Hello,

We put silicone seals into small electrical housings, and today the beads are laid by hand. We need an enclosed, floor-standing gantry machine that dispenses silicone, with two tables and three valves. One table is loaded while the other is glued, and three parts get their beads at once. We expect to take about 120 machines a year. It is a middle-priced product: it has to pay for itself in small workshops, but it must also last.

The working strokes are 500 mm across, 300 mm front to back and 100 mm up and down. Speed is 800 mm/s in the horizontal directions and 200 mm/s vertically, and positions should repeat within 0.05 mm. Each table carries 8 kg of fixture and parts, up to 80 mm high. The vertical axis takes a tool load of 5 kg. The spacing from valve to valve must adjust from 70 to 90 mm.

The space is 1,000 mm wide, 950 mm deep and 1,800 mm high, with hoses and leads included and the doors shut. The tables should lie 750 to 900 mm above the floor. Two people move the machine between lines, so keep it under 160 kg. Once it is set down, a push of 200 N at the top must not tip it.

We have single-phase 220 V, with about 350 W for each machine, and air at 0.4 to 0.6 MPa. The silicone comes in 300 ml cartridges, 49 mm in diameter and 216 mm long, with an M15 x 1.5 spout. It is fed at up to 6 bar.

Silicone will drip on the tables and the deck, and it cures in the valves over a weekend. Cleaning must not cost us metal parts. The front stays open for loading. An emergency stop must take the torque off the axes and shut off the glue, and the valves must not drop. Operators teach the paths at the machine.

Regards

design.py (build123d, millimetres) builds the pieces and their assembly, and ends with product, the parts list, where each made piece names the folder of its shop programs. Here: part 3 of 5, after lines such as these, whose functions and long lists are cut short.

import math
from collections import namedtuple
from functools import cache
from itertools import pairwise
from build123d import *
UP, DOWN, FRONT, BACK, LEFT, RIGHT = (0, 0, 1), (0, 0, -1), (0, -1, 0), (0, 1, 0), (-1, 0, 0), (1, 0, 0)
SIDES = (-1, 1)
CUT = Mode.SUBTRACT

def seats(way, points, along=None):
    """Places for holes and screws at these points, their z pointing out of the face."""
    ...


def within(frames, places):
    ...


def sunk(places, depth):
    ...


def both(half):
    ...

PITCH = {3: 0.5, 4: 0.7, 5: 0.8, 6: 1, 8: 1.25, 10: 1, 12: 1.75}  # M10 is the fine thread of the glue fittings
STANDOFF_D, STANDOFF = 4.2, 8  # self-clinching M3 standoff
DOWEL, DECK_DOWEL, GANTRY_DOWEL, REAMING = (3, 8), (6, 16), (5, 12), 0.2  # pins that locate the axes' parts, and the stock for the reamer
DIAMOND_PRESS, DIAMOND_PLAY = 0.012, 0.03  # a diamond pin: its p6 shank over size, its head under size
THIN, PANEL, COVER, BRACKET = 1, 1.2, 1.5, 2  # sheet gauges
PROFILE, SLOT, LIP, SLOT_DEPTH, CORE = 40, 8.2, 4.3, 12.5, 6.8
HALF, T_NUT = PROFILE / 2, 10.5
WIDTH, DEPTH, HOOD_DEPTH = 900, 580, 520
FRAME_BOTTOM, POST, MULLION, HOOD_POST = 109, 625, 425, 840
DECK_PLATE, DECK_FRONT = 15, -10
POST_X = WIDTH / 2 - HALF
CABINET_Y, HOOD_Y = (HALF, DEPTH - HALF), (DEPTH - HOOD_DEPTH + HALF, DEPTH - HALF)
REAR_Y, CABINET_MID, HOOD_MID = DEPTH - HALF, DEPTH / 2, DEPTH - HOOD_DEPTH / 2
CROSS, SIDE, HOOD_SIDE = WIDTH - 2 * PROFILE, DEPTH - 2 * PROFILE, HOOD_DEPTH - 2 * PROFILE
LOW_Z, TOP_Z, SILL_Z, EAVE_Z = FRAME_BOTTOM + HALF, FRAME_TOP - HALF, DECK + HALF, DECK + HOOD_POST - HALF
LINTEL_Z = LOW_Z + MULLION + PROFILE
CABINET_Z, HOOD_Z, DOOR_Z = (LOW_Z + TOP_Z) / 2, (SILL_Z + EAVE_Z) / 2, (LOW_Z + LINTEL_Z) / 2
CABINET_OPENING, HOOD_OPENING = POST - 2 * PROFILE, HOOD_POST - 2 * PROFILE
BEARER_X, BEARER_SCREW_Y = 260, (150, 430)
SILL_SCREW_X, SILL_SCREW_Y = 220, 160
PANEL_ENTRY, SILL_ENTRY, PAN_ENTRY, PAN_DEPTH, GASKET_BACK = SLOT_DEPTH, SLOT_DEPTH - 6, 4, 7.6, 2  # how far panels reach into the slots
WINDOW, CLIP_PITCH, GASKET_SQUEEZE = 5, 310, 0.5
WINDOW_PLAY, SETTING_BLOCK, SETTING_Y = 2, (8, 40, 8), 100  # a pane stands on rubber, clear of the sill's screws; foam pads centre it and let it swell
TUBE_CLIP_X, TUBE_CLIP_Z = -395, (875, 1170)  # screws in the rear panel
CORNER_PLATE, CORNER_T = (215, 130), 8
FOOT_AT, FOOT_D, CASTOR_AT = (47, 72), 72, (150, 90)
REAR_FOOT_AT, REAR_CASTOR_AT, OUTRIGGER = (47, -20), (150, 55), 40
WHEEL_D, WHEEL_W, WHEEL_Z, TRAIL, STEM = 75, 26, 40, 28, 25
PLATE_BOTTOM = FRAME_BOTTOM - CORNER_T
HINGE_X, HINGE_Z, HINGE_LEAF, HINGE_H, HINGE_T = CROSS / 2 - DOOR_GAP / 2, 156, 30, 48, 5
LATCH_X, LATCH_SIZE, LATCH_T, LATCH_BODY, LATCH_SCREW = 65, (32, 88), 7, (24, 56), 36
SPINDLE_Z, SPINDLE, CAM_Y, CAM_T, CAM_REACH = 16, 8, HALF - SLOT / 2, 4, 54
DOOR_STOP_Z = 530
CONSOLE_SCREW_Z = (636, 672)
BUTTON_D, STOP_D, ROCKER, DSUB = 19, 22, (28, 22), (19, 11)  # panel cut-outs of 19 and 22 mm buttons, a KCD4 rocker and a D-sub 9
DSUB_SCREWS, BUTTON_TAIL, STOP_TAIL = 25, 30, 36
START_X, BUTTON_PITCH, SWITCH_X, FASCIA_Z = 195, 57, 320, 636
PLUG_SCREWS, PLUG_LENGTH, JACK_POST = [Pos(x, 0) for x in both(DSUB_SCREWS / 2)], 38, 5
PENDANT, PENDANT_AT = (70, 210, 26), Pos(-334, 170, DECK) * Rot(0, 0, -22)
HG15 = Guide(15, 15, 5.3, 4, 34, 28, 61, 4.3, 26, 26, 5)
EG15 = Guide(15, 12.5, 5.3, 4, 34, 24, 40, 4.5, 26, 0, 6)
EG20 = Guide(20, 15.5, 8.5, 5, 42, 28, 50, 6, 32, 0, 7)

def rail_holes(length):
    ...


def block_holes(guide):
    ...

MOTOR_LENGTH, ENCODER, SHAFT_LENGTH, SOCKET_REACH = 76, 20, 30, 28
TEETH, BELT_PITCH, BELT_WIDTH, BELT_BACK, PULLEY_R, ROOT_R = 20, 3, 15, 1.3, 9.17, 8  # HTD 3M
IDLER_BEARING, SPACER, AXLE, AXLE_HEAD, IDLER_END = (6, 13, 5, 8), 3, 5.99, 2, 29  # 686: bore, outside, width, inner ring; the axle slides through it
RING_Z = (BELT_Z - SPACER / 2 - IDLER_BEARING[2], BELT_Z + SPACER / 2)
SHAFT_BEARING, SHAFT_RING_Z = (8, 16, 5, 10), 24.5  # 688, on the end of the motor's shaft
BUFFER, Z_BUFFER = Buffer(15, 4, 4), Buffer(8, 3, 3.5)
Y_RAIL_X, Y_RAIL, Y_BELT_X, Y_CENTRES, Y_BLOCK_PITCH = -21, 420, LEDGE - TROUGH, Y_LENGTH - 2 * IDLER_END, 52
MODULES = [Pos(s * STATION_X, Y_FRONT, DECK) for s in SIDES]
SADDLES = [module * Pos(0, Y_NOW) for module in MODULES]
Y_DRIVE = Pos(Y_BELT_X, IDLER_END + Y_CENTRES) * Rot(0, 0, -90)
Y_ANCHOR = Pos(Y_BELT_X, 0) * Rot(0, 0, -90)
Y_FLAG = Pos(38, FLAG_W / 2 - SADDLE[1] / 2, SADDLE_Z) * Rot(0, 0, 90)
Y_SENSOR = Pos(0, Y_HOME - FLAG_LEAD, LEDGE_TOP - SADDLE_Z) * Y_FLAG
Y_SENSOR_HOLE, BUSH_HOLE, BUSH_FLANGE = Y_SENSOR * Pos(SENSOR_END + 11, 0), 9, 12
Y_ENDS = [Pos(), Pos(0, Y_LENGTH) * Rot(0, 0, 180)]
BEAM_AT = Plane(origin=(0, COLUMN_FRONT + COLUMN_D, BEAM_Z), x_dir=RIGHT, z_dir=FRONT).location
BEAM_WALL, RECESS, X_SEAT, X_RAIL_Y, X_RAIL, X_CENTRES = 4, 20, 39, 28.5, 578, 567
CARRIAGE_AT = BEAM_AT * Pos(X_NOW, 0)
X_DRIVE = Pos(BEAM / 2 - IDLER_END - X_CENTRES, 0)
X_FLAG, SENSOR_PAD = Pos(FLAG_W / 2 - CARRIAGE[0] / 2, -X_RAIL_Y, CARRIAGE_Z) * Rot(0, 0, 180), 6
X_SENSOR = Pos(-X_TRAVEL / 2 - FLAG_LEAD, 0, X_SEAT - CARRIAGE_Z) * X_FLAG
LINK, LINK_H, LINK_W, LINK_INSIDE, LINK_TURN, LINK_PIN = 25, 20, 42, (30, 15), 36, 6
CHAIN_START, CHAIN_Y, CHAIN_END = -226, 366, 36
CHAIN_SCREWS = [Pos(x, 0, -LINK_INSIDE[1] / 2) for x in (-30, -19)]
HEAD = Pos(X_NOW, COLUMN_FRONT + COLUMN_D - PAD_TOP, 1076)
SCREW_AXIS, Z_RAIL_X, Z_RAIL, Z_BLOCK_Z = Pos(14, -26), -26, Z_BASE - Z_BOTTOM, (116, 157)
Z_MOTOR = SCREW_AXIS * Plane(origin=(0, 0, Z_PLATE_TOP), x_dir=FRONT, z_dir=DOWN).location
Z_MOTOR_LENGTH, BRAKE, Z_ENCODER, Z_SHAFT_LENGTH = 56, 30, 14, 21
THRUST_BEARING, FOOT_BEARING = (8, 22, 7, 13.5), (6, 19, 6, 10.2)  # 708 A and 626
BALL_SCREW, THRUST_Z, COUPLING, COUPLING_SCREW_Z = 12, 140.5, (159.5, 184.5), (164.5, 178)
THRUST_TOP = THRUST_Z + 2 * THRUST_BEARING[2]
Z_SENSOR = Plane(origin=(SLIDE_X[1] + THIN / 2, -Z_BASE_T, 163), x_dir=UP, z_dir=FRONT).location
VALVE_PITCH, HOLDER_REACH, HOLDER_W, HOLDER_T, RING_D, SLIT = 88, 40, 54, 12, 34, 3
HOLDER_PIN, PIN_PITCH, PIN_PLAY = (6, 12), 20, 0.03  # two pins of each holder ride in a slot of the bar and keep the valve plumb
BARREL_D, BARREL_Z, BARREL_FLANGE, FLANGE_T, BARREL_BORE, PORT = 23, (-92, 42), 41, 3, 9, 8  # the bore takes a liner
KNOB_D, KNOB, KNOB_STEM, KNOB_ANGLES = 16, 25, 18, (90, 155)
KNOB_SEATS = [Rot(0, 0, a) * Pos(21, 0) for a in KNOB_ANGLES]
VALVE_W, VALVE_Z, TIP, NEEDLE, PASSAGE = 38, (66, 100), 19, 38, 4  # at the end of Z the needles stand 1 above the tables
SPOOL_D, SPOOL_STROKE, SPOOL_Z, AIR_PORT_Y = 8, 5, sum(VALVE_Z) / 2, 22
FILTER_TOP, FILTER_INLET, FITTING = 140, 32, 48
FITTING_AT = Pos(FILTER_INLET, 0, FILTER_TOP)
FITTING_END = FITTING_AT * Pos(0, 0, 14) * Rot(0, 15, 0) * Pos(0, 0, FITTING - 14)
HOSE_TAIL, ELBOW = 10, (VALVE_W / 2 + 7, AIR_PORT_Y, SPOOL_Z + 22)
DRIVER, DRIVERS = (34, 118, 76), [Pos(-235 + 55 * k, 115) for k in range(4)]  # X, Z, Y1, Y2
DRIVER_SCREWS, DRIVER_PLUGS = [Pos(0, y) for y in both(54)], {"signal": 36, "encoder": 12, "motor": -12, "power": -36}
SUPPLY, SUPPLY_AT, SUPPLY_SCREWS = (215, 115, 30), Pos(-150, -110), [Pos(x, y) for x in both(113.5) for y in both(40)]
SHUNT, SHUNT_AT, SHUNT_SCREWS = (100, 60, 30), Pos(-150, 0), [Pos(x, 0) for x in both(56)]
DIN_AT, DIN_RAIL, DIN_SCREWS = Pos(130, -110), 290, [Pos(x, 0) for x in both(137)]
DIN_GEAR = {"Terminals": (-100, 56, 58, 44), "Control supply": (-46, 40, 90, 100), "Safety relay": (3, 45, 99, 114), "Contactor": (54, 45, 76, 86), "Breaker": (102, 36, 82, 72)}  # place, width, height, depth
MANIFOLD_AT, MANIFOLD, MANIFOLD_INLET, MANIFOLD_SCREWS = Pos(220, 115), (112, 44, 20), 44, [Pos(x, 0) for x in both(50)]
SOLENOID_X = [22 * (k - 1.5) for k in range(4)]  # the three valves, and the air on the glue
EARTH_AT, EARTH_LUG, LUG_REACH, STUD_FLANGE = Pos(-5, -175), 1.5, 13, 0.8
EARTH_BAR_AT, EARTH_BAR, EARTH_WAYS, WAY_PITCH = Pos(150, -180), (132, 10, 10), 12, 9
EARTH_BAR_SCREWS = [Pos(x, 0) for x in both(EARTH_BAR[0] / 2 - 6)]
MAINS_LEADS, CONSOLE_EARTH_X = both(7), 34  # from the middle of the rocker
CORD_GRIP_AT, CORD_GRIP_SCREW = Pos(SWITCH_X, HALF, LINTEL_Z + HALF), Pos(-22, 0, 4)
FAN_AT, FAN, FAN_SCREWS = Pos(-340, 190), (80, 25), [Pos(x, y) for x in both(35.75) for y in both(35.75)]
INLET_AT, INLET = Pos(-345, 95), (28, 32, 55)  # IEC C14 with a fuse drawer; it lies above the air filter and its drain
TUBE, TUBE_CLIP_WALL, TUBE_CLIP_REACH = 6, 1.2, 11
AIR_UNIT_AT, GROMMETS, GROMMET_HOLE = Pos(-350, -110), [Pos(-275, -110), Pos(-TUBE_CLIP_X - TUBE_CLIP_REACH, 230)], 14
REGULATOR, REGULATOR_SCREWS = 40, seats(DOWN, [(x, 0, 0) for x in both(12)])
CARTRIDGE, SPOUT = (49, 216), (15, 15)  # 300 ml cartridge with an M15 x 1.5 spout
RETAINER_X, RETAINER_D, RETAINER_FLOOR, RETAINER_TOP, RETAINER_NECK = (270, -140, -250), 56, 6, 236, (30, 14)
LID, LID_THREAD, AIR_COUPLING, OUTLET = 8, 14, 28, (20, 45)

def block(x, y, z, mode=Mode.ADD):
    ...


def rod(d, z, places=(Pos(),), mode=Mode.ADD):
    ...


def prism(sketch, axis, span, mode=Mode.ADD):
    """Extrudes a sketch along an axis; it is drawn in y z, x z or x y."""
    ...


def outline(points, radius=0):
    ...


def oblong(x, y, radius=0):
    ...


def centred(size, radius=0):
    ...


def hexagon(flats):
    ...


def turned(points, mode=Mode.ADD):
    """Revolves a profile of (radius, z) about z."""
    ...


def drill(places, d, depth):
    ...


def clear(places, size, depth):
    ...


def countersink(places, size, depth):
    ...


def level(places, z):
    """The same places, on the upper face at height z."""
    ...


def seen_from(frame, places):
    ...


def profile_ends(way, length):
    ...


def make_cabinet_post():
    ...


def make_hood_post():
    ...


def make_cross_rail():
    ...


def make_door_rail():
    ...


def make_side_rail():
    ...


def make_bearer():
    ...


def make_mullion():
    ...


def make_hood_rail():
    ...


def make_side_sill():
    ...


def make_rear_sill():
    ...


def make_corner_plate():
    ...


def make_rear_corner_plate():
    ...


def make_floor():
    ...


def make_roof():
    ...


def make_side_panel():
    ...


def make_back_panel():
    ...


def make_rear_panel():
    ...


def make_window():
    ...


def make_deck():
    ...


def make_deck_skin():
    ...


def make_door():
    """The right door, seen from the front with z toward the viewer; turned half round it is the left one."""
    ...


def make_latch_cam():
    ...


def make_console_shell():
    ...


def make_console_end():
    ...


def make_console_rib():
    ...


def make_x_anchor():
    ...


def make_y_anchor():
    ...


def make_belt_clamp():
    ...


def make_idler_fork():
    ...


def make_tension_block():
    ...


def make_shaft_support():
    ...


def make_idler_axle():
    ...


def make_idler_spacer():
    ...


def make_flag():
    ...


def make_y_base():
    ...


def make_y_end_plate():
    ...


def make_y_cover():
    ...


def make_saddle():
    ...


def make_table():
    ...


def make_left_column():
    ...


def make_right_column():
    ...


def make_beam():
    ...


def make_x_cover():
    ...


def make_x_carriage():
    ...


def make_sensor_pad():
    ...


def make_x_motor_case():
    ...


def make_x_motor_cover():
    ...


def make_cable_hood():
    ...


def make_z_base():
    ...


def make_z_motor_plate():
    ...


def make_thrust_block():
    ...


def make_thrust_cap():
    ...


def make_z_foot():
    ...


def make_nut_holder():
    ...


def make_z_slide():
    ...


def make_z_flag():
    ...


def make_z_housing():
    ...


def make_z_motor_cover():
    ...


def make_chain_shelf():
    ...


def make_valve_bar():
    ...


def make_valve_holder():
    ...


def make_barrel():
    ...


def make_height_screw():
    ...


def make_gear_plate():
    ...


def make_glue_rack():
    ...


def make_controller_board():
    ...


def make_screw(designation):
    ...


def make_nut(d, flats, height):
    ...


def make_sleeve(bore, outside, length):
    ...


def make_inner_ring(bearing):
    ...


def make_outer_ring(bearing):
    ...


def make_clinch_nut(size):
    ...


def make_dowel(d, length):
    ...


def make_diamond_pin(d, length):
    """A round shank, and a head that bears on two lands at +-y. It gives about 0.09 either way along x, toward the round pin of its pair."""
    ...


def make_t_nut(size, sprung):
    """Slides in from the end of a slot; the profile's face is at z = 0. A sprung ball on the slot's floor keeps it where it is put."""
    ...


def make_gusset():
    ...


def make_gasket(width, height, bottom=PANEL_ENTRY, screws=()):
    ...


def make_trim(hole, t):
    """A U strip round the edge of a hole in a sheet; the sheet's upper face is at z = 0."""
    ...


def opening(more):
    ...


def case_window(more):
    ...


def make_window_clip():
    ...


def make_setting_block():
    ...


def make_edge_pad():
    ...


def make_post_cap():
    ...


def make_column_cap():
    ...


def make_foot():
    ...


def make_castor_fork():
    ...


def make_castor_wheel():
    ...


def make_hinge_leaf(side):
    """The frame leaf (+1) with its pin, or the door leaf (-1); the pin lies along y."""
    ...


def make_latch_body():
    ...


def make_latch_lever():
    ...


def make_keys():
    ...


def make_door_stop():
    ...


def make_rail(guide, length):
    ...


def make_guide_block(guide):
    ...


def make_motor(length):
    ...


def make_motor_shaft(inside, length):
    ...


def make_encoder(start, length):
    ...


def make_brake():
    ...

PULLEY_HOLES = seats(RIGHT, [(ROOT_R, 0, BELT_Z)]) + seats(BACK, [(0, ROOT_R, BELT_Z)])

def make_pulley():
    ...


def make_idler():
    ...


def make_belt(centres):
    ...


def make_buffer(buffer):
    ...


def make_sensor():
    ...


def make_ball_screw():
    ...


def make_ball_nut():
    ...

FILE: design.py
def make_coupling():
    middle = sum(COUPLING) / 2
    with BuildPart() as part:
        turned([(3, COUPLING[0]), (10, COUPLING[0]), (10, middle - 2.5), (8, middle - 2.5), (8, middle + 1.5), (10, middle + 1.5), (10, COUPLING[1]), (4, COUPLING[1]), (4, middle - 1), (3, middle - 1)])
        drill(seats(FRONT, [(0, -10, z) for z in COUPLING_SCREW_Z]), 4, 9)
    return part.part


def chain_cheeks(x, length, inner):
    """The side plates round the pin at x: inner ones carry the pins, outer ones the eyes."""
    near, far, pin = LINK_INSIDE[0] / 2, LINK_W / 2, seats(BACK, [(x, 0, 0)])
    for s in SIDES:
        span = (s * near, s * (near + 2.9)) if inner else (s * (near + 3.1), s * far)
        rod(LINK_H, span, pin)
        block((x, x + length), span, both(LINK_H / 2))
        rod(LINK_PIN if inner else LINK_PIN + 0.2, (s * near, s * far), pin, Mode.ADD if inner else CUT)


def make_chain_link():
    bar = (LINK / 2 - 2, LINK / 2 + 2)
    with BuildPart() as part:
        chain_cheeks(0, bar[1], inner=True)
        chain_cheeks(LINK, -bar[1], inner=False)
        block(bar, both(LINK_W / 2), both(LINK_H / 2))
        block((bar[0] - 3, bar[1] + 3), both(LINK_INSIDE[0] / 2), both(LINK_H / 2))
        block((0, LINK), both(LINK_INSIDE[0] / 2), both(LINK_INSIDE[1] / 2), CUT)
    return part.part


def make_chain_end(moving):
    with BuildPart() as part:
        chain_cheeks(0, -15, inner=moving)
        block((-CHAIN_END, -12), both(LINK_W / 2), both(LINK_H / 2))
        block((-CHAIN_END, 0), both(LINK_INSIDE[0] / 2), (-LINK_INSIDE[1] / 2, LINK_H), CUT)
        countersink(CHAIN_SCREWS, 3, LINK_H)
    return part.part


# ================================================================ bought valves and fittings
SPOOL_AXIS = seats(BACK, [(0, 0, SPOOL_Z)])


def make_valve():
    with BuildPart() as part:
        prism(oblong(both(VALVE_W / 2), (-18, 16), 1.5), "Z", VALVE_Z)
        prism(oblong(both(VALVE_W / 2), (13, 34), 1.5), "Z", (BARREL_Z[1] + 3, VALVE_Z[1]))  # air cylinder
        rod(PASSAGE, VALVE_Z, mode=CUT)
        drill(seats(UP, [(0, 0, VALVE_Z[1])]) + seats(DOWN, [(0, 0, VALVE_Z[0])]), 10, PORT + 1)
        rod(SPOOL_D + 0.06, (-15, 20), SPOOL_AXIS, CUT)
        rod(16.06, (19, 27 + SPOOL_STROKE), SPOOL_AXIS, CUT)
        drill(seats(RIGHT, [(VALVE_W / 2, AIR_PORT_Y, SPOOL_Z)]), 5, 6)
    return part.part


def make_spool():
    with BuildPart() as part:
        rod(SPOOL_D, (-15, -2.5 - SPOOL_STROKE), SPOOL_AXIS)
        rod(3, (-15, 0), SPOOL_AXIS)
        rod(SPOOL_D, (2.5 - SPOOL_STROKE, 23), SPOOL_AXIS)
        rod(16, (23, 27), SPOOL_AXIS)
    return part.part


def make_nipple():
    with BuildPart() as part:
        prism(hexagon(19), "Z", (BARREL_Z[1], VALVE_Z[0]))
        rod(10, (BARREL_Z[1] - PORT, VALVE_Z[0] + PORT))
        rod(PASSAGE + 1, (0, VALVE_Z[1]), mode=CUT)
    return part.part


def make_nozzle():
    top = BARREL_Z[0]
    with BuildPart() as part:
        turned([(2, top + PORT), (5, top + PORT), (5, top), (11.5, top), (11.5, top - 3), (9.5, top - 4), (9.5, top - TIP + 1), (8.5, top - TIP), (1.2, top - TIP),
                (1, top - TIP - NEEDLE), (0.75, top - TIP - NEEDLE), (0.75, top - TIP), (2, top - TIP + 4)])
    return part.part


def make_hose_tail():
    top = VALVE_Z[1]
    with BuildPart() as part:
        turned([(2.5, top - PORT), (5, top - PORT), (5, top), (7, top), (7, top + HOSE_TAIL), (4, top + HOSE_TAIL), (2.5, top)])
    return part.part


def make_glue_filter():
    middle = (VALVE_Z[1] + 6 + FILTER_TOP) / 2
    with BuildPart() as part:
        prism(oblong((-9, FILTER_INLET + 16), both(15), 6), "Z", (VALVE_Z[1] + 8, FILTER_TOP))
        rod(14, (VALVE_Z[1], middle))
        rod(10, (VALVE_Z[1] - PORT, middle))
        rod(5, (0, middle), mode=CUT)
        rod(14, (-4, FILTER_INLET + 4), seats(RIGHT, [(0, 0, middle - 2)]), CUT)
        drill([FITTING_AT], 5, FILTER_TOP - middle)
        drill([FITTING_AT], 10, PORT + 1)
    return part.part


def make_hose_fitting():
    end = seen_from(FITTING_AT, [FITTING_END])
    with BuildPart() as part:
        rod(10, (-PORT, 14))
        prism(hexagon(22), "Z", (8, 14))
        rod(13, (0, 8))
        rod(17, (13 - FITTING, -14), end)
        rod(21, (-16, 0), end)
        rod(5, (-PORT, 15), mode=CUT)
        rod(5, (14 - FITTING, 0), end, CUT)
    return part.part


def make_air_elbow():
    port = seats(RIGHT, [(VALVE_W / 2, AIR_PORT_Y, SPOOL_Z)])
    with BuildPart() as part:
        rod(5, (-4, 0), port)
        rod(8, (0, 7), port)
        rod(10, (SPOOL_Z - 12 - ELBOW[2], 0), [Pos(ELBOW)])
    return part.part


def make_retainer():
    r, bore, (neck, reach) = RETAINER_D / 2, CARTRIDGE[0] / 2 + 0.5, RETAINER_NECK
    with BuildPart() as part:
        turned([(OUTLET[0] / 2 + 0.5, -reach), (neck / 2, -reach), (neck / 2, 0), (r - 1, 0), (r, 1), (r, RETAINER_TOP), (bore, RETAINER_TOP), (bore, RETAINER_FLOOR),
                (SPOUT[0] / 2 + 0.5, RETAINER_FLOOR), (SPOUT[0] / 2 + 0.5, 0), (OUTLET[0] / 2 + 0.5, 0)])
    return part.part


def make_retainer_lid():
    r, top = RETAINER_D / 2, RETAINER_TOP + LID
    with BuildPart() as part:
        turned([(2, RETAINER_TOP), (r, RETAINER_TOP), (r, RETAINER_TOP - LID_THREAD), (r + 4, RETAINER_TOP - LID_THREAD), (r + 4, top - 2), (r + 2, top), (7, top), (7, top + 10),
                (9, top + 10), (9, top + AIR_COUPLING - 6), (6, top + AIR_COUPLING), (2, top + AIR_COUPLING)])
    return part.part


def make_cartridge():
    r, top, tip = CARTRIDGE[0] / 2, RETAINER_FLOOR + CARTRIDGE[1], RETAINER_FLOOR - SPOUT[1]
    with BuildPart() as part:  # full, with its piston near the top
        turned([(5, tip), (SPOUT[0] / 2, tip), (SPOUT[0] / 2, RETAINER_FLOOR), (r, RETAINER_FLOOR), (r, top), (r - 1.2, top), (r - 1.2, top - 25), (0, top - 25), (0, RETAINER_FLOOR), (5, RETAINER_FLOOR)])
    return part.part


def make_outlet():
    r, tip = OUTLET[0] / 2, RETAINER_FLOOR - SPOUT[1]
    with BuildPart() as part:  # screwed onto the spout, it draws the cartridge down on the retainer's floor
        turned([(SPOUT[0] / 2, 0), (r, 0), (r, -OUTLET[1]), (4, -OUTLET[1]), (4, tip - 1), (SPOUT[0] / 2, tip - 1)])
        prism(hexagon(22), "Z", (-OUTLET[1], 14 - OUTLET[1]))
        rod(8, (-OUTLET[1], tip), mode=CUT)
    return part.part

def make_tube_clip():
    r, reach = TUBE / 2 + TUBE_CLIP_WALL, TUBE_CLIP_REACH
    with BuildPart() as part:
        rod(2 * r, both(5), seats(BACK, [(reach, 0, r)]))
        block((-5, reach), both(5), (0, 2 * TUBE_CLIP_WALL))
        rod(TUBE, both(5), seats(BACK, [(reach, 0, r)]), CUT)
        clear([Pos(0, 0, 2 * TUBE_CLIP_WALL)], 4, 2 * TUBE_CLIP_WALL)
    return part.part


def make_regulator(with_filter):
    half = REGULATOR / 2
    upright, port = seats(BACK, [(0, 0, half + 4)]), seats(RIGHT, [(0, 0, half + 4)])
    with BuildPart() as part:
        prism(centred((REGULATOR, REGULATOR), 4), "Z", (0, REGULATOR + 8))
        rod(30, (half, half + 32), upright)  # setting knob
        rod(38, (REGULATOR + 8, REGULATOR + 24))  # gauge
        rod(13, both(half + 16), port)
        if with_filter:
            rod(36, (-half - 65, -half), upright)
            rod(8, (-half - 75, -half), upright)
        else:
            rod(9, (-half - 12, -half), [place * Pos(x, 0) for place in seats(BACK, [(0, 0, half + 4)], RIGHT) for x in (-10, 0, 10)])
        drill(REGULATOR_SCREWS, 4, 10)
    return part.part


def make_manifold():
    with BuildPart() as part:
        prism(centred(MANIFOLD, 2), "Z", (0, MANIFOLD[2]))
        rod(12, (0, 10), seats(FRONT, [(MANIFOLD_INLET, -MANIFOLD[1] / 2, MANIFOLD[2] / 2 + 2)]))
        clear(level(MANIFOLD_SCREWS, MANIFOLD[2]), 4, MANIFOLD[2])
        for x in SOLENOID_X:
            prism(oblong((x - 9, x + 9), (-22, 24), 1), "Z", (MANIFOLD[2], 47))
            prism(oblong((x - 10, x + 10), (24, 56), 3), "Z", (MANIFOLD[2] + 2, 50))  # coil
            rod(10, (47, 60), [Pos(x, -4)])
    return part.part


def make_grommet(t):
    r = GROMMET_HOLE / 2
    with BuildPart() as part:
        turned([(3.1, 2), (r + 1.5, 2), (r + 1.5, 0), (r, 0), (r, -t), (r + 1.5, -t), (r, -t - 2), (3.1, -t - 2)])
    return part.part


def make_cable_bush():
    with BuildPart() as part:  # its flange is shut in between the deck and the Y base
        rod(BUSH_HOLE - 0.2, (-1, DECK_PLATE))
        rod(BUSH_FLANGE, (DECK_PLATE, DECK_PLATE + THIN))
        rod(5, (-1, DECK_PLATE + THIN), mode=CUT)
    return part.part


def make_earth_lug():
    with BuildPart() as part:
        rod(9, (0, EARTH_LUG))
        block(both(2.5), (0, 12), (0, EARTH_LUG))
        block(both(4), (LUG_REACH - 4, LUG_REACH + 4), (0, 6))
        drill([Pos(0, 0, EARTH_LUG)], 4.3, EARTH_LUG)
    return part.part


def make_earth_stud():
    with BuildPart() as part:
        rod(12, (0, STUD_FLANGE))
        rod(4, (0, 8))
    return part.part


def make_earth_bar():
    with BuildPart() as part:
        prism(centred(EARTH_BAR), "Z", (0, EARTH_BAR[2]))
        with Locations((0, 0, EARTH_BAR[2])), GridLocations(WAY_PITCH, 0, EARTH_WAYS, 1):
            Cylinder(2.5, 4, mode=CUT)
        clear(level(EARTH_BAR_SCREWS, EARTH_BAR[2]), 4, EARTH_BAR[2])
    return part.part


def make_cord_grip():
    x, _, foot = CORD_GRIP_SCREW.position
    z = FASCIA_Z - CORD_GRIP_AT.position.Z
    with BuildPart() as part:
        prism(outline([(x - 7, 0), (CONSOLE_EARTH_X + 6, 0), (CONSOLE_EARTH_X + 6, z + 7), (x + 8, z + 7), (x + 8, foot), (x - 7, foot)], 1), "Y", both(7))
        rod(6, both(7), seats(BACK, [(lead, 0, z) for lead in MAINS_LEADS]), CUT)
        rod(3, both(7), seats(BACK, [(CONSOLE_EARTH_X, 0, z)]), CUT)
        clear([CORD_GRIP_SCREW], 5, foot)
    return part.part


# ================================================================ bought electrics
def make_button():
    r = BUTTON_D / 2
    with BuildPart() as part:
        turned([(0, -BUTTON_TAIL), (r - 2, -BUTTON_TAIL), (r - 2, -16), (r, -16), (r, 0), (r + 2, 0), (r + 2, 1), (r, 2.5), (r - 1.5, 2.5), (r - 1.5, 1.5), (r - 2, 1.5), (r - 2, 3), (0, 3.5)])
    return part.part


def make_stop_body():
    r = STOP_D / 2
    with BuildPart() as part:
        turned([(0, -STOP_TAIL), (r - 1, -STOP_TAIL), (r - 1, -14), (r, -14), (r, 0), (18, 0), (18, 2), (14, 4), (14, 14), (0, 14)])
    return part.part


def make_stop_head():
    with BuildPart() as part:
        turned([(0, 14), (10, 14), (10, 19), (15, 20), (15, 27), (12.5, 30), (7, 32), (0, 32.5)])
    return part.part


def snap_in_body(size, depth, wall):
    """A body for a rectangular cut-out, with a sprung barb at each end along x."""
    half = size[0] / 2
    prism(centred((size[0] + 4, size[1] + 4), 1.5), "Z", (0, 2.5))
    block(both(half - 2.5), both(size[1] / 2 - 0.1), (-depth, 0))
    for s in SIDES:
        prism(outline([(s * x, z) for x, z in [(half - 1.1, 0), (half - 0.1, 0), (half - 0.1, -wall), (half + 0.4, -wall), (half - 0.3, -12), (half - 1.1, -12)]]), "Y", both(4))


def make_rocker():
    with BuildPart() as part:
        snap_in_body(ROCKER, 24, COVER)
        prism(outline([(-11, 2), (11, 2), (11, 7), (0, 4.5), (-11, 4)]), "Y", both(9))
    return part.part


def make_inlet():
    with BuildPart() as part:
        snap_in_body(INLET, INLET[2], PANEL)
        prism(outline([(-10, -3), (10, -3), (10, 8), (6, 13), (-6, 13), (-10, 8)]), "Z", (-14, 3), CUT)
        block(both(11), (-14, -6), (0, 3.5))  # fuse drawer
        for x, y in ((-7, 3), (7, 3), (0, 7)):
            block((x - 1, x + 1), (y - 2, y + 2), (-14, -2))
    return part.part


def make_pendant_socket():
    with BuildPart() as part:
        prism(centred((31, 12.5), 1), "Z", (-COVER - 4, -COVER))
        prism(centred((17, 9), 2), "Z", (-14, 4))
        drill(level(PLUG_SCREWS, -COVER), 3, 4)
    return part.part


def make_jack_post():
    with BuildPart() as part:
        prism(hexagon(4.75), "Z", (0, JACK_POST))
        rod(3, (-6, 0))
        drill([Pos(0, 0, JACK_POST)], 3, JACK_POST - 1)
    return part.part


def make_pendant_plug():
    with BuildPart() as part:
        prism(centred((33, 17), 2), "Z", (0, 14))
        prism(outline([(-9, 14), (9, 14), (9, 26), (5, 31), (-5, 31), (-9, 26)]), "Y", both(8))
        rod(8, (30, PLUG_LENGTH))
        prism(centred((17.1, 9.1), 2), "Z", (0, 5), CUT)
        clear(level(PLUG_SCREWS, 14), 3, 14)
        rod(6, (0, JACK_POST), PLUG_SCREWS, CUT)
    return part.part


def make_pendant():
    width, length, height = PENDANT
    with BuildPart() as part:
        prism(centred(PENDANT, 10), "Z", (0, height))
        fillet(part.edges().filter_by(Plane.XY), 3)
        prism(oblong(both(width / 2 - 8), (25, length / 2 - 14), 2), "Z", (height - 1, height), CUT)  # screen
        with BuildSketch(Plane.XY.offset(height)), Locations((0, -38)), GridLocations(13, 15, 4, 7):
            Rectangle(10, 11)
        extrude(amount=0.8)
        rod(12, (0, 12), seats(FRONT, [(10, -length / 2, height / 2)]))
    return part.part


def make_driver():
    width, length, height = DRIVER
    with BuildPart() as part:
        block(both(width / 2), both(length / 2), (0, 3))
        block((8 - width / 2, width / 2), both(length / 2 - 11), (0, height - 8))
        for z in range(10, height - 8, 8):  # cooling fins
            block((-width / 2, 0), both(length / 2 - 11), (z, z + 2))
        for y in DRIVER_PLUGS.values():
            block(both(6), (y - 10, y + 10), (0, height))
        clear(level(DRIVER_SCREWS, 3), 4, 3)
    return part.part


def make_motor_supply():
    length, width, height = SUPPLY
    with BuildPart() as part:
        block(both(length / 2 + 12), both(width / 2), (0, 2))
        block(both(length / 2), both(width / 2), (0, height))
        block((length / 2 - 18, length / 2), both(width / 2 - 8), (height - 10, height), CUT)  # terminal strip
        drill([Pos(-45, 0, height)], 58, 2)  # fan
        clear(level(SUPPLY_SCREWS, 2), 4, 2)
    return part.part


def make_shunt():
    length, width, height = SHUNT
    with BuildPart() as part:
        block(both(length / 2 + 12), both(width / 2), (0, 2))
        block(both(length / 2), both(width / 2), (0, height))
        block(both(length / 2 - 6), (width / 2 - 16, width / 2), (height - 10, height), CUT)  # terminal strip
        clear(level(SHUNT_SCREWS, 2), 4, 2)
    return part.part


def make_din_rail():
    right = [(12.5, 1), (12.5, 7.5), (17.5, 7.5), (17.5, 6.5), (13.5, 6.5), (13.5, 0)]
    with BuildPart() as part:  # TH 35 x 7.5
        prism(outline(right + [(-y, z) for y, z in right[::-1]]), "X", both(DIN_RAIL / 2))
        clear(level(DIN_SCREWS, 1), 4, 1)
    return part.part


def make_din_gear(name):
    _, width, height, depth = DIN_GEAR[name]
    catch = [(17.5, 7.5), (17.5, 6.5), (16.9, 6.5), (17.5, 4), (19, 4), (19, 22), (20.5, 22), (20.5, 4)]  # sprung, behind the rail's lip
    right = [*catch, (height / 2, 4), (height / 2, depth - 16), (height / 2 - 18, depth - 16), (height / 2 - 18, depth)]
    with BuildPart() as part:
        prism(outline(right + [(-y, z) for y, z in right[::-1]]), "X", both(width / 2))
        with Locations((0, 0, depth - 16)), GridLocations(9, height - 18, int(width // 9), 2):
            Cylinder(3, 4, mode=CUT)
    return part.part


def make_fan():
    size, depth = FAN
    with BuildPart() as part:
        prism(centred((size, size), 4), "Z", (-depth, 0))
        rod(size - 4, (-depth, 0), mode=CUT)
        rod(32, (-depth, -3))
        with Locations((0, 0, 1 - depth)), PolarLocations(26, 4, 45):
            Box(26, 3, 2)
        with Locations((0, 0, -depth / 2)), PolarLocations(25, 7):
            Box(22, 1, 16, rotation=(40, 0, 0))
        drill(FAN_SCREWS, 4, 12)
    return part.part


# ================================================================ parts list
ALUMINIUM, EXTRUDED, FOLDING, STEEL, STAINLESS = "aluminium 6061-T6", "aluminium 6063-T6", "aluminium 5052-H32", "steel DC01", "stainless steel 304"
OFF_WHITE, GREY, BLACK, ZINC = "#c2c6bf paint", "#7f817a paint", "black plastic", "zinc steel"
ANODISED = "aluminium"
PIECES, MAKERS = {}, {}


def made(name, maker, material, finish, **more):
    MAKERS[name], PIECES[name] = maker, {"folder": name.lower().replace(" ", "_"), "material": material, "finish": finish, **more}


def bought(name, maker, sold_as, finish, material, grams=None, **more):
    MAKERS[name], PIECES[name] = maker, {"bought": sold_as, "finish": finish, "material": material, **({"grams": grams} if grams else {}), **more}


def standard(name, maker, designation):
    MAKERS[name], PIECES[name] = maker, {"bought": designation}


def threads(places, d, depth, male=False, pitch=None):
    return [{"male": male, "d": d, "pitch": pitch or PITCH[d], "from": tuple(p.position), "to": tuple(q.position)} for p, q in zip(places, sunk(places, depth))]


for name, maker in {"Cabinet post": make_cabinet_post, "Hood post": make_hood_post, "Cross rail": make_cross_rail, "Door rail": make_door_rail, "Side rail": make_side_rail,
                    "Bearer": make_bearer, "Mullion": make_mullion, "Hood rail": make_hood_rail, "Side sill": make_side_sill, "Rear sill": make_rear_sill,
                    "Left column": make_left_column, "Right column": make_right_column, "Beam": make_beam, "Y base": make_y_base}.items():
    made(name, maker, EXTRUDED, ANODISED)
for name, maker in {"Deck": make_deck, "Y end plate": make_y_end_plate, "Saddle": make_saddle, "Table": make_table, "X anchor": make_x_anchor, "Y anchor": make_y_anchor,
                    "Belt clamp": make_belt_clamp, "Idler fork": make_idler_fork, "Shaft support": make_shaft_support, "Tension block": make_tension_block, "X carriage": make_x_carriage, "Sensor pad": make_sensor_pad,
                    "Z base": make_z_base, "Z motor plate": make_z_motor_plate, "Thrust block": make_thrust_block, "Z foot": make_z_foot, "Nut holder": make_nut_holder,
                    "Z slide": make_z_slide, "Valve bar": make_valve_bar}.items():
    made(name, maker, ALUMINIUM, ANODISED)
for name, maker in {"Floor": make_floor, "Side panel": make_side_panel, "Back panel": make_back_panel, "Rear panel": make_rear_panel, "Roof": make_roof,
                    "X motor case": make_x_motor_case, "X motor cover": make_x_motor_cover, "Cable hood": make_cable_hood}.items():
    made(name, maker, STEEL, GREY)
for name, maker in {"Console shell": make_console_shell, "Console end": make_console_end, "Console rib": make_console_rib, "Z housing": make_z_housing, "Z motor cover": make_z_motor_cover}.items():
    made(name, maker, STEEL, OFF_WHITE)
for name, maker in {"Flag": make_flag, "Z flag": make_z_flag, "Thrust cap": make_thrust_cap, "Chain shelf": make_chain_shelf, "Deck skin": make_deck_skin, "Latch cam": make_latch_cam}.items():
    made(name, maker, STAINLESS, "stainless steel")
made("Door", make_door, STEEL, "#7d877d paint")
made("Y cover", make_y_cover, "mild steel S235", "#7c807e paint")
made("X cover", make_x_cover, FOLDING, ANODISED)
made("Glue rack", make_glue_rack, FOLDING, ANODISED)
made("Gear plate", make_gear_plate, "galvanised steel DX51D", ZINC)
made("Corner plate", make_corner_plate, "mild steel S235", ZINC)
made("Rear corner plate", make_rear_corner_plate, "mild steel S235", ZINC)
made("Window", make_window, "acrylic", "#b8944a plastic")
made("Idler axle", make_idler_axle, "stainless steel 303", "stainless steel")
made("Idler spacer", make_idler_spacer, "stainless steel 303", "stainless steel")
made("Barrel", make_barrel, ALUMINIUM, "#0b7fc0 anodised aluminium")
made("Valve holder", make_valve_holder, ALUMINIUM, ANODISED, threads=threads(level(KNOB_SEATS, HOLDER_T / 2), 5, HOLDER_T))
made("Height screw", make_height_screw, "brass C360", "brass", threads=threads([Pos(0, 0, -KNOB - 2)], 5, KNOB_STEM - 2, male=True))
made("Controller board", make_controller_board, "FR4", "green plastic")

for designation, names in {
    "ISO7380 M8x25": ["End screw"], "ISO4762 M8x16": ["Gusset screw"], "ISO4762 M8x20": ["Corner screw"], "ISO10642 M8x25": ["Deck screw"], "ISO4762 M8x35": ["Column screw"],
    "ISO4762 M6x40": ["Sill screw"], "ISO4762 M6x25": ["Module screw"], "ISO4762 M6x16": ["Beam screw"], "ISO7380 M6x8": ["Cam screw"],
    "ISO10642 M5x16": ["Hinge screw"], "ISO10642 M5x10": ["Door screw"], "ISO10642 M5x20": ["Table screw"], "ISO7380 M5x12": ["Console screw", "Rack screw"], "ISO7380 M5x6": ["Gear plate screw"],
    "ISO4762 M5x20": ["Door stop screw", "Holder screw"], "ISO4762 M5x16": ["Y rail screw"], "ISO4762 M5x14": ["Saddle screw", "Cord grip screw"], "ISO4762 M5x12": ["Bar screw"],
    "ISO4017 M4x12": ["Tension screw"], "ISO4762 M3x20": ["Tension block screw"], "ISO4762 M3x10": ["Fork screw", "Support screw"], "ISO4762 M4x25": ["Manifold screw"], "ISO4762 M4x20": ["Pinch screw"],
    "ISO4762 M4x16": ["X rail screw", "Z rail screw", "X anchor screw", "Y anchor screw", "Z base screw", "Thrust block screw", "Z foot screw", "Slide screw", "Earth bar screw"],
    "ISO4762 M4x12": ["Motor screw", "End plate screw", "Motor plate screw", "Nut holder screw"],
    "ISO4762 M4x10": ["Carriage screw"], "ISO7380 M4x12": ["Frame earth screw"], "ISO7380 M4x10": ["Fan screw"], "ISO10642 M3x10": ["Chain bolt"],
    "ISO7380 M4x8": ["Skin screw", "Case screw", "Shelf screw", "Gear screw", "Regulator screw", "Earth screw", "Clip screw"], "ISO7380 M4x6": ["Latch screw"],
    "ISO4026 M4x4": ["Pulley screw"], "ISO4026 M4x6": ["Coupling screw"], "ISO4762 M3x12": ["Ball nut screw", "Plug screw"], "ISO10642 M3x6": ["Chain screw"],
    "ISO7380 M3x16": ["X sensor screw"], "ISO7380 M3x12": ["Clamp screw"], "ISO7380 M3x10": ["Sensor screw"], "ISO7380 M3x8": ["Cap screw", "Housing screw"],
    "ISO7380 M3x6": ["Y cover screw", "X cover screw", "Flag screw", "Cover screw", "Board screw"],
}.items():
    for name in names:
        standard(name, lambda designation=designation: make_screw(designation), designation)
standard("Foot nut", lambda: make_nut(12, 18, 10.8), "ISO4032 M12")
standard("Castor nut", lambda: make_nut(12, 18, 10.8), "ISO4032 M12")
standard("Earth nut", lambda: make_nut(4, 7, 3.2), "ISO4032 M4")
standard("Clip nut", lambda: make_nut(4, 7, 3.2), "ISO4032 M4")
standard("Chain nut", lambda: make_nut(3, 5.5, 4), "ISO10511 M3")
standard("Holder washer", lambda: make_sleeve(5.3, 10, THIN), "ISO7089 M5")
standard("Locknut", lambda: make_nut(8, 13, 4), "ISO4035 M8x1")
for name, size in {"Case nut": 3, "Plate nut": 4, "Clinch nut": 5}.items():
    standard(name, lambda size=size: make_clinch_nut(size), f"CLINCH M{size}")
standard("Standoff", lambda: make_sleeve(3, STANDOFF_D, STANDOFF), "STANDOFF M3x8")
for name, size in {"Deck dowel": DECK_DOWEL, "Column dowel": GANTRY_DOWEL, "Beam dowel": GANTRY_DOWEL, "Table dowel": DOWEL, "Head dowel": DOWEL, "Rail pin": DOWEL, "Bar dowel": DOWEL,
                   "Holder pin": HOLDER_PIN}.items():
    standard(name, lambda size=size: make_dowel(*size), "ISO2338 {}x{}".format(*size))
standard("Idler inner ring", lambda: make_inner_ring(IDLER_BEARING), "BEARING 686")
standard("Idler outer ring", lambda: make_outer_ring(IDLER_BEARING), "BEARING 686")
standard("Foot inner ring", lambda: make_inner_ring(FOOT_BEARING), "BEARING 626")
standard("Foot outer ring", lambda: make_outer_ring(FOOT_BEARING), "BEARING 626")

HARD, BRIGHT = "bearing steel 100Cr6", "stainless steel"
for name, (d, length) in {"Deck diamond pin": DECK_DOWEL, "Column diamond pin": GANTRY_DOWEL, "Beam diamond pin": GANTRY_DOWEL, "Table diamond pin": DOWEL, "Head diamond pin": DOWEL,
                          "Bar diamond pin": DOWEL}.items():
    bought(name, lambda d=d, length=length: make_diamond_pin(d, length), f"hardened diamond locating pin {d} x {length}, shank p6, head {d - DIAMOND_PLAY:g}", BRIGHT, HARD)
for size, sprung in ((4, False), (5, True), (8, False)):  # those of M5 wait in upright slots
    bought(f"T-nut M{size}", lambda size=size, sprung=sprung: make_t_nut(size, sprung), f"slide-in T-nut{' with spring ball' * sprung}, slot 8, M{size}", ZINC, "mild steel S235",
           threads=threads([Pos(0, 0, -1)], size, T_NUT - 1))
bought("Gusset", make_gusset, "die-cast corner gusset 40 x 40, slot 8", ANODISED, "aluminium A380")
for name, size in {"Side": (SIDE, CABINET_OPENING), "Back": (CROSS, CABINET_OPENING), "Rear": (CROSS, HOOD_OPENING, SILL_ENTRY, both(SILL_SCREW_X))}.items():
    bought(f"{name} gasket", lambda size=size: make_gasket(*size), "panel gasket strip for slot 8", "#6f716b plastic", "TPE")
bought("Opening trim", lambda: make_trim(opening, PANEL), "soft U edge trim for thin sheet", "#7f817a plastic", "TPE")
bought("Case trim", lambda: make_trim(case_window, COVER), "soft U edge trim for thin sheet", "#7f817a plastic", "TPE")
bought("Window clip", make_window_clip, "push-in panel clip for slot 8", "grey plastic", "PA6")
bought("Setting block", make_setting_block, "self-adhesive glazing block 40 x 8 x 8", "black rubber", "rubber EPDM")
bought("Edge pad", make_edge_pad, "self-adhesive soft foam pad 40 x 5 x 2", "black rubber", "foam")
bought("Post cap", make_post_cap, "end cap 40 x 40 with a ribbed pin", BLACK, "PA6")
bought("Column cap", make_column_cap, "end cap 30 x 80 with ribbed pins", "#c4c7c2 plastic", "PA6")
bought("Foot", make_foot, "levelling foot M12, pad 72", BLACK, "PA6", 190, threads=threads([Pos(0, 0, FRAME_BOTTOM + 10)], 12, 80, male=True))
CASTOR = "swivel castor 75 with M12 stem, 80 kg"
bought("Castor fork", make_castor_fork, CASTOR, "blackened steel", STEEL, 300, threads=threads([Pos(0, 0, PLATE_BOTTOM + STEM)], 12, STEM, male=True))
bought("Castor wheel", make_castor_wheel, CASTOR, BLACK, "PA6")
bought("Frame leaf", lambda: make_hinge_leaf(1), "die-cast hinge 60 x 48", ZINC, "zinc")
bought("Door leaf", lambda: make_hinge_leaf(-1), "die-cast hinge 60 x 48", ZINC, "zinc")
LATCH = "flush cabinet latch 88 x 32 with lock and two keys"
bought("Latch body", make_latch_body, LATCH, "chrome", "zinc", 120, threads=threads(seats(DOWN, [(0, y, 0) for y in both(LATCH_SCREW)]), 4, 5))
bought("Latch lever", make_latch_lever, LATCH, "chrome", "zinc", threads=threads(seats(DOWN, [(0, 0, -CAM_Y - CAM_T + 0.2)]), 6, 9.8))
bought("Keys", make_keys, LATCH, BLACK, "brass C260", 20)
bought("Door stop", make_door_stop, "door stop for slot 8", BLACK, "PA6")

for axis, guide, length, sold_as, grams in (("X", HG15, X_RAIL, "linear guide HGH15CA", 180), ("Y", EG20, Y_RAIL, "linear guide EGH20SA", 150), ("Z", EG15, Z_RAIL, "linear guide EGH15SA", 90)):
    bought(f"{axis} rail", lambda guide=guide, length=length: make_rail(guide, length), sold_as, BRIGHT, HARD)
    bought(f"{axis} block", lambda guide=guide: make_guide_block(guide), sold_as, BRIGHT, HARD, grams, threads=threads(block_holes(guide), guide.screw, guide.thread))
STEPPER = "closed-loop stepper motor NEMA 23, 2 N m, 48 V 4 A, shaft 8 x 30, 1000-line encoder"
Z_STEPPER = "closed-loop stepper motor NEMA 23, 1.2 N m, 48 V 3 A, shaft 8 x 21, 24 V power-off brake, 1000-line encoder"
bought("Motor", lambda: make_motor(MOTOR_LENGTH), STEPPER, "blackened steel", "electrical steel M400-50A", 1000)
bought("Motor shaft", lambda: make_motor_shaft(MOTOR_LENGTH + ENCODER - 4, SHAFT_LENGTH), STEPPER, BRIGHT, "steel C45")
bought("Encoder", lambda: make_encoder(MOTOR_LENGTH, ENCODER), STEPPER, BLACK, "ABS", 70)
bought("Z motor", lambda: make_motor(Z_MOTOR_LENGTH), Z_STEPPER, "blackened steel", "electrical steel M400-50A", 680)
bought("Z motor shaft", lambda: make_motor_shaft(Z_MOTOR_LENGTH + BRAKE + Z_ENCODER - 4, Z_SHAFT_LENGTH), Z_STEPPER, BRIGHT, "steel C45")
bought("Z brake", make_brake, Z_STEPPER, ZINC, "mild steel S235", 350)
bought("Z encoder", lambda: make_encoder(Z_MOTOR_LENGTH + BRAKE, Z_ENCODER), Z_STEPPER, BLACK, "ABS", 50)
bought("Pulley", make_pulley, "timing pulley HTD 3M-15 without hub, 20 teeth, bore 8", ANODISED, ALUMINIUM, threads=threads(PULLEY_HOLES, 4, 4))
bought("Idler", make_idler, "toothed idler HTD 3M-15, 20 teeth, bore 13", ANODISED, ALUMINIUM)
bought("Shaft inner ring", lambda: make_inner_ring(SHAFT_BEARING), "sealed ball bearing 688, 8 x 16 x 5", BRIGHT, HARD)
bought("Shaft outer ring", lambda: make_outer_ring(SHAFT_BEARING), "sealed ball bearing 688, 8 x 16 x 5", BRIGHT, HARD)
for name, centres in {"X belt": X_CENTRES, "Y belt": Y_CENTRES}.items():
    bought(name, lambda centres=centres: make_belt(centres), f"endless timing belt HTD 3M-15 with steel cords, {2 * centres + TEETH * BELT_PITCH} long", "white plastic", "TPU")
for name, buffer in {"Buffer": BUFFER, "Z buffer": Z_BUFFER}.items():
    bought(name, lambda buffer=buffer: make_buffer(buffer), f"urethane rubber buffer {buffer.size} x {buffer.size}, 90 Shore A, with M{buffer.thread} stud", "black rubber", "rubber PU",
           threads=threads([Pos()], buffer.thread, buffer.stud, male=True))
bought("Home sensor", make_sensor, "slotted optical sensor 24 V NPN, slot 5", BLACK, "PC", 5)
bought("Ball screw", make_ball_screw, "ball screw 12 x 10 with flanged nut", BRIGHT, HARD, threads=threads([Pos(0, 0, COUPLING[0] - 0.5)], 8, COUPLING[0] - 0.5 - THRUST_TOP, male=True, pitch=1))
bought("Ball nut", make_ball_nut, "ball screw 12 x 10 with flanged nut", BRIGHT, HARD)
bought("Thrust inner ring", lambda: make_inner_ring(THRUST_BEARING), "angular-contact ball bearing 708 A, 8 x 22 x 7", BRIGHT, HARD)
bought("Thrust outer ring", lambda: make_outer_ring(THRUST_BEARING), "angular-contact ball bearing 708 A, 8 x 22 x 7", BRIGHT, HARD)
bought("Coupling", make_coupling, "flexible shaft coupling 20 x 25, bores 6 and 8", ANODISED, ALUMINIUM, threads=threads(seats(FRONT, [(0, -10, z) for z in COUPLING_SCREW_Z]), 4, 6))
for name, maker in {"Chain link": make_chain_link, "Chain fixed end": lambda: make_chain_end(False), "Chain moving end": lambda: make_chain_end(True)}.items():
    bought(name, maker, "cable chain 15 x 30, radius 38", "#303230 plastic", "PA6-GF30")

VALVE, TOP_PORT = "spool glue valve with air cylinder 16 x 5, spring return and suck-back, 0.4 to 0.7 MPa", seats(UP, [(0, 0, VALVE_Z[1])])
bought("Valve", make_valve, VALVE, ANODISED, ALUMINIUM, 210, threads=threads(TOP_PORT + seats(DOWN, [(0, 0, VALVE_Z[0])]), 10, PORT + 1) + threads(seats(RIGHT, [(VALVE_W / 2, AIR_PORT_Y, SPOOL_Z)]), 5, 6))
bought("Valve spool", make_spool, VALVE, BRIGHT, "stainless steel 420")
bought("Nipple", make_nipple, "hexagon nipple M10 x 1", "brass", "brass C360", threads=threads([Pos(0, 0, BARREL_Z[1]), Pos(0, 0, VALVE_Z[0] + PORT)], 10, PORT, male=True))
bought("Nozzle", make_nozzle, "Luer dispensing tip 1.5 x 38 on an M10 x 1 adapter", "white plastic", "PP", threads=threads([Pos(0, 0, BARREL_Z[0] + PORT)], 10, PORT, male=True))
bought("Liner", lambda: make_sleeve(PASSAGE + 1, BARREL_BORE - 0.1, BARREL_Z[1] - BARREL_Z[0] - 2 * PORT), "PTFE tube 9 x 5, 118 long", "white plastic", "PTFE", 11)  # pushed out with the cured glue
bought("Hose tail", make_hose_tail, "compression fitting M10 x 1 for hose 13", "#d9d6c4 plastic", "PP", threads=threads(TOP_PORT, 10, PORT, male=True))
bought("Glue filter", make_glue_filter, "in-line glue filter M10 x 1", "white plastic", "acetal (POM)", threads=threads(TOP_PORT, 10, PORT, male=True) + threads([FITTING_AT], 10, PORT + 1))
bought("Hose fitting", make_hose_fitting, "swivel push-in fitting M10 x 1 for hose 13", BLACK, "acetal (POM)", threads=threads([Pos()], 10, PORT, male=True))
bought("Air elbow", make_air_elbow, "push-in elbow M5 for tube 4", BLACK, "PBT-GF30", threads=threads(seats(RIGHT, [(VALVE_W / 2, AIR_PORT_Y, SPOOL_Z)]), 5, 4, male=True))
RETAINER, LID_AT = "pressure retainer for a 300 ml cartridge, 0.7 MPa, with screw lid and self-venting air coupling", [Pos(0, 0, RETAINER_TOP)]
bought("Cartridge retainer", make_retainer, RETAINER, ANODISED, ALUMINIUM, threads=threads(LID_AT, RETAINER_D, LID_THREAD, male=True, pitch=2) + threads([Pos()], *RETAINER_NECK, male=True, pitch=1.5))
bought("Retainer lid", make_retainer_lid, RETAINER, ANODISED, ALUMINIUM, threads=threads(LID_AT, RETAINER_D, LID_THREAD, pitch=2))
bought("Retainer nut", lambda: make_nut(RETAINER_NECK[0], 36, 6), "panel nut M30 x 1.5", ZINC, "brass C360", threads=threads([Pos(0, 0, 6)], RETAINER_NECK[0], 6, pitch=1.5))
bought("Cartridge", make_cartridge, "300 ml cartridge of silicone", "white plastic", "HDPE", 350, threads=threads([Pos(0, 0, RETAINER_FLOOR)], *SPOUT, male=True, pitch=1.5))
bought("Cartridge outlet", make_outlet, "cartridge adapter M15 x 1.5 with compression fitting for hose 13", "#d9d6c4 plastic", "PP", threads=threads([Pos()], SPOUT[0], SPOUT[1] - RETAINER_FLOOR + 1, pitch=1.5))
bought("Filter regulator", lambda: make_regulator(True), "relieving air filter-regulator G1/4 with gauge and locking knob, 0.05 to 0.7 MPa", "grey paint", "aluminium A380", 260, threads=threads(REGULATOR_SCREWS, 4, 10))
bought("Glue regulator", lambda: make_regulator(False), "relieving air regulator G1/4 with backflow, gauge and three outlets, 0.02 to 0.6 MPa", "grey paint", "aluminium A380", 240, threads=threads(REGULATOR_SCREWS, 4, 10))
bought("Solenoid manifold", make_manifold, "manifold of four normally closed 3/2 solenoid valves, 24 V 2.5 W each", ANODISED, ALUMINIUM, 620)
bought("Tube clip", make_tube_clip, "P-clip for tube 6", "grey plastic", "PA6")
bought("Grommet", lambda: make_grommet(PANEL), "grommet for a 14 mm hole in thin sheet", "black rubber", "rubber EPDM")
bought("Rack grommet", lambda: make_grommet(BRACKET), "grommet for a 14 mm hole in 2 mm sheet", "black rubber", "rubber EPDM")
bought("Cable bush", make_cable_bush, "flanged cable bush for a 9 mm hole", BLACK, "PA6")
bought("Earth lug", make_earth_lug, "earth ring lug M4 with toothed lock washer", ZINC, "copper")
bought("Earth stud", make_earth_stud, "earthing weld stud M4 x 8 with a 12 mm contact flange", "steel", "mild steel S235", threads=threads([Pos(0, 0, 8)], 4, 8 - STUD_FLANGE, male=True))
bought("Earth bar", make_earth_bar, "earth bar with 12 screw terminals", "brass", "brass CW617N")
bought("Cord grip", make_cord_grip, "hinged cable clamp for three leads", BLACK, "PA6")

BUTTON_THREAD = threads([Pos()], BUTTON_D, 16, male=True, pitch=1)
bought("Start button", make_button, "lit green push button 19 mm, 24 V", "#35e6b0 plastic", "PC", 18, threads=BUTTON_THREAD)
bought("Metal button", make_button, "stainless push button 19 mm, 24 V", "chrome", STAINLESS, 22, threads=BUTTON_THREAD)
bought("Button nut", lambda: make_nut(BUTTON_D, 22, 3), "panel nut M19 x 1", ZINC, "brass C360", threads=threads([Pos(0, 0, 3)], BUTTON_D, 3, pitch=1))
bought("Stop body", make_stop_body, "emergency stop button 22 mm, two closed contacts 24 V 3 A", "yellow plastic", "PA6", 25, threads=threads([Pos()], STOP_D, 14, male=True, pitch=1))
bought("Stop head", make_stop_head, "emergency stop button 22 mm, two closed contacts 24 V 3 A", "#b81c1c plastic", "PA6")
bought("Stop nut", lambda: make_nut(STOP_D, 25, 4), "panel nut M22 x 1", BLACK, "PA6", threads=threads([Pos(0, 0, 4)], STOP_D, 4, pitch=1))
bought("Mains switch", make_rocker, "lit two-pole rocker switch KCD4, 250 V 16 A", "#e8321a plastic", "PA6 V0", 16)
bought("Mains inlet", make_inlet, "IEC C14 inlet with EMC filter and fuse, 250 V 6 A", BLACK, "PA6 V0", 60)
bought("Pendant socket", make_pendant_socket, "D-sub 9 panel socket", ZINC, "PBT-GF30", 8, threads=threads(level(PLUG_SCREWS, -COVER), 3, 4))
bought("Jack post", make_jack_post, "D-sub jack post M3 x 5", ZINC, "brass C360", threads=threads([Pos()], 3, 6, male=True) + threads([Pos(0, 0, JACK_POST)], 3, JACK_POST - 1))
bought("Pendant plug", make_pendant_plug, "moulded D-sub 9 plug", "#2320a0 plastic", "PVC")
bought("Pendant", make_pendant, "teach pendant with screen and keypad, 24 V, RS-232", "#9b9d94 plastic", "ABS", 380)
bought("Driver", make_driver, "closed-loop stepper driver, 24 to 80 V, 5.6 A peak, with enable input and opto brake output, 30 V 100 mA", "black paint", ALUMINIUM, 280)
bought("Motor supply", make_motor_supply, "switching power supply 220 V to 48 V 7.3 A, 350 W, with mounting feet and terminal cover", ZINC, FOLDING, 760)
bought("Shunt", make_shunt, "regeneration clamp 56 V 50 W, with brake resistor and blocking diode", "black paint", ALUMINIUM, 220)
bought("DIN rail", make_din_rail, f"DIN rail TH 35 x 7.5, {DIN_RAIL} long", ZINC, "galvanised steel DX51D")
for name, sold_as, finish, grams in (("Terminals", "row of DIN terminal blocks L, N, PE, 250 V 20 A", "grey plastic", 90), ("Control supply", "DIN power supply 220 V to 24 V 2.5 A", "#2f4f86 plastic", 300),
                                     ("Safety relay", "two-channel safety relay 24 V with monitored reset", "yellow plastic", 260),
                                     ("Contactor", "contactor 250 V 9 A with mirror contact, coil 24 V DC with varistor", "#55585a plastic", 340), ("Breaker", "two-pole circuit breaker C6, 250 V", "white plastic", 210)):
    bought(name, lambda name=name: make_din_gear(name), sold_as, finish, "PA6 V0", grams)
bought("Fan", make_fan, "fan 80 x 25, 24 V 2 W, holes tapped M4", BLACK, "PBT-GF30 V0", 85, threads=threads(FAN_SCREWS, 4, 12))

# ================================================================ where the copies stand
def facing(origin, way, along):
    return seats(way, [origin], along)[0]


def end_screws(rails, way, length):
    return within(rails, sunk(profile_ends(way, length), -LIP))


def rail_screws(guide, length):
    return level(rail_holes(length), guide.rail_h - guide.sink)


def flush(places, size):
    """The floors of the counterbores at these places."""
    return sunk(places, size + 0.5)


def diamonds(pins):
    """The second place of each pair of pins, with its x toward the first."""
    return [facing(second.position, second.z_axis.direction, first.position - second.position) for first, second in zip(pins[::2], pins[1::2])]


def clip_at(origin, way, side):
    return facing(origin, way, Vector(side, 0, 0).cross(Vector(way)))


CROSS_RAILS = [Pos(0, REAR_Y, LOW_Z), *[Pos(0, y, TOP_Z) for y in CABINET_Y], *[Pos(0, y, EAVE_Z) for y in HOOD_Y]]
DOOR_RAILS, REAR_SILL, MULLION_AT = [Pos(0, HALF, z) for z in (LOW_Z, LINTEL_Z)], Pos(0, REAR_Y, SILL_Z), Pos(0, HALF, DOOR_Z)
SIDE_RAILS = [Pos(s * POST_X, CABINET_MID, z) for z in (LOW_Z, TOP_Z) for s in SIDES]
HOOD_RAILS, SIDE_SILLS = ([Pos(s * POST_X, HOOD_MID, z) for s in SIDES] for z in (EAVE_Z, SILL_Z))
END_SCREWS = (end_screws([*CROSS_RAILS, *DOOR_RAILS, REAR_SILL], RIGHT, CROSS) + end_screws(SIDE_RAILS, BACK, SIDE) + end_screws(HOOD_RAILS + SIDE_SILLS, BACK, HOOD_SIDE)
              + end_screws([MULLION_AT], UP, MULLION))
GUSSETS = [facing((s * (BEARER_X + HALF), CABINET_MID - f * SIDE / 2, TOP_Z), (0, 0, s * f), (s, 0, 0)) for s in SIDES for f in SIDES]
CORNERS = [facing((s * WIDTH / 2, CABINET_MID - f * DEPTH / 2, PLATE_BOTTOM + CORNER_T / 2), (0, 0, -s * f), (-s, 0, 0)) for f in (1, -1) for s in SIDES]
FEET, CASTORS = (level(within(CORNERS[:2], [Pos(*front)]) + within(CORNERS[2:], [Pos(*rear)]), 0) for front, rear in ((FOOT_AT, REAR_FOOT_AT), (CASTOR_AT, REAR_CASTOR_AT)))
SWIVELLED = [castor * Rot(0, 0, angle) for castor, angle in zip(CASTORS, (-45, 90, -90, -90))]
SIDE_WALLS = [facing((s * POST_X, CABINET_MID, CABINET_Z), RIGHT, BACK) for s in SIDES]
REAR_WALL = facing((0, REAR_Y, HOOD_Z), FRONT, RIGHT)
CLIPS = [*[clip_at((s * (POST_X - SLOT / 2), HOOD_MID + f * HOOD_SIDE / 2, HOOD_Z + k * CLIP_PITCH), (0, -f, 0), s) for s in SIDES for f in SIDES for k in (-1, 0, 1)],
         *[clip_at((s * (POST_X - SLOT / 2), HOOD_MID, SILL_Z + HALF), UP, s) for s in SIDES]]
WINDOWS, PANE = [facing((x, HOOD_MID, HOOD_Z), RIGHT, BACK) for x in both(POST_X + (SLOT - WINDOW) / 2)], [size / 2 + PANEL_ENTRY - WINDOW_PLAY for size in (HOOD_SIDE, HOOD_OPENING)]
EDGE_PADS = within(WINDOWS, [*[facing((s * PANE[0], 0, 0), (s, 0, 0), UP) for s in SIDES], facing((0, PANE[1], 0), BACK, UP)])
TUBE_CLIPS = [facing((TUBE_CLIP_X, REAR_Y + PANEL / 2, z), BACK, RIGHT) for z in TUBE_CLIP_Z]
HINGES = [facing((s * HINGE_X, 0, DOOR_Z + z), FRONT, (s, 0, 0)) for s in SIDES for z in both(HINGE_Z)]
LATCHES = [facing((s * LATCH_X, 0, DOOR_Z), FRONT, RIGHT) for s in SIDES]
SPINDLES = within(LATCHES, [Pos(0, SPINDLE_Z)])
DOOR_STOPS = [facing((s * HALF, HALF, DOOR_STOP_Z), (s, 0, 0), UP) for s in SIDES]
CONSOLE_SEATS = [facing((s * CROSS / 2, HALF, z), (-s, 0, 0), UP) for s in SIDES for z in CONSOLE_SCREW_Z]
DRIVES = [BEAM_AT * X_DRIVE, *within(MODULES, [Y_DRIVE])]  # X, Y1, Y2
IDLERS = [drive * Pos(centres, 0) for drive, centres in zip(DRIVES, (X_CENTRES, Y_CENTRES, Y_CENTRES))]
IDLER_RINGS = within(IDLERS, [Pos(0, 0, z) for z in RING_Z])
ANCHORS, FLAGS = [CARRIAGE_AT, *within(SADDLES, [Y_ANCHOR])], [CARRIAGE_AT * X_FLAG, *within(SADDLES, [Y_FLAG])]
SENSORS = [BEAM_AT * X_SENSOR * Pos(0, 0, SENSOR_PAD), *within(MODULES, [Y_SENSOR]), HEAD * Z_SENSOR]  # X, Y1, Y2, Z
Y_PLATES, SCREW_AT, Z_MOTOR_AT = within(MODULES, Y_ENDS), HEAD * SCREW_AXIS, HEAD * Z_MOTOR
THRUST_RINGS = [SCREW_AT * Pos(0, 0, THRUST_Z + k * THRUST_BEARING[2]) for k in (0, 1)]
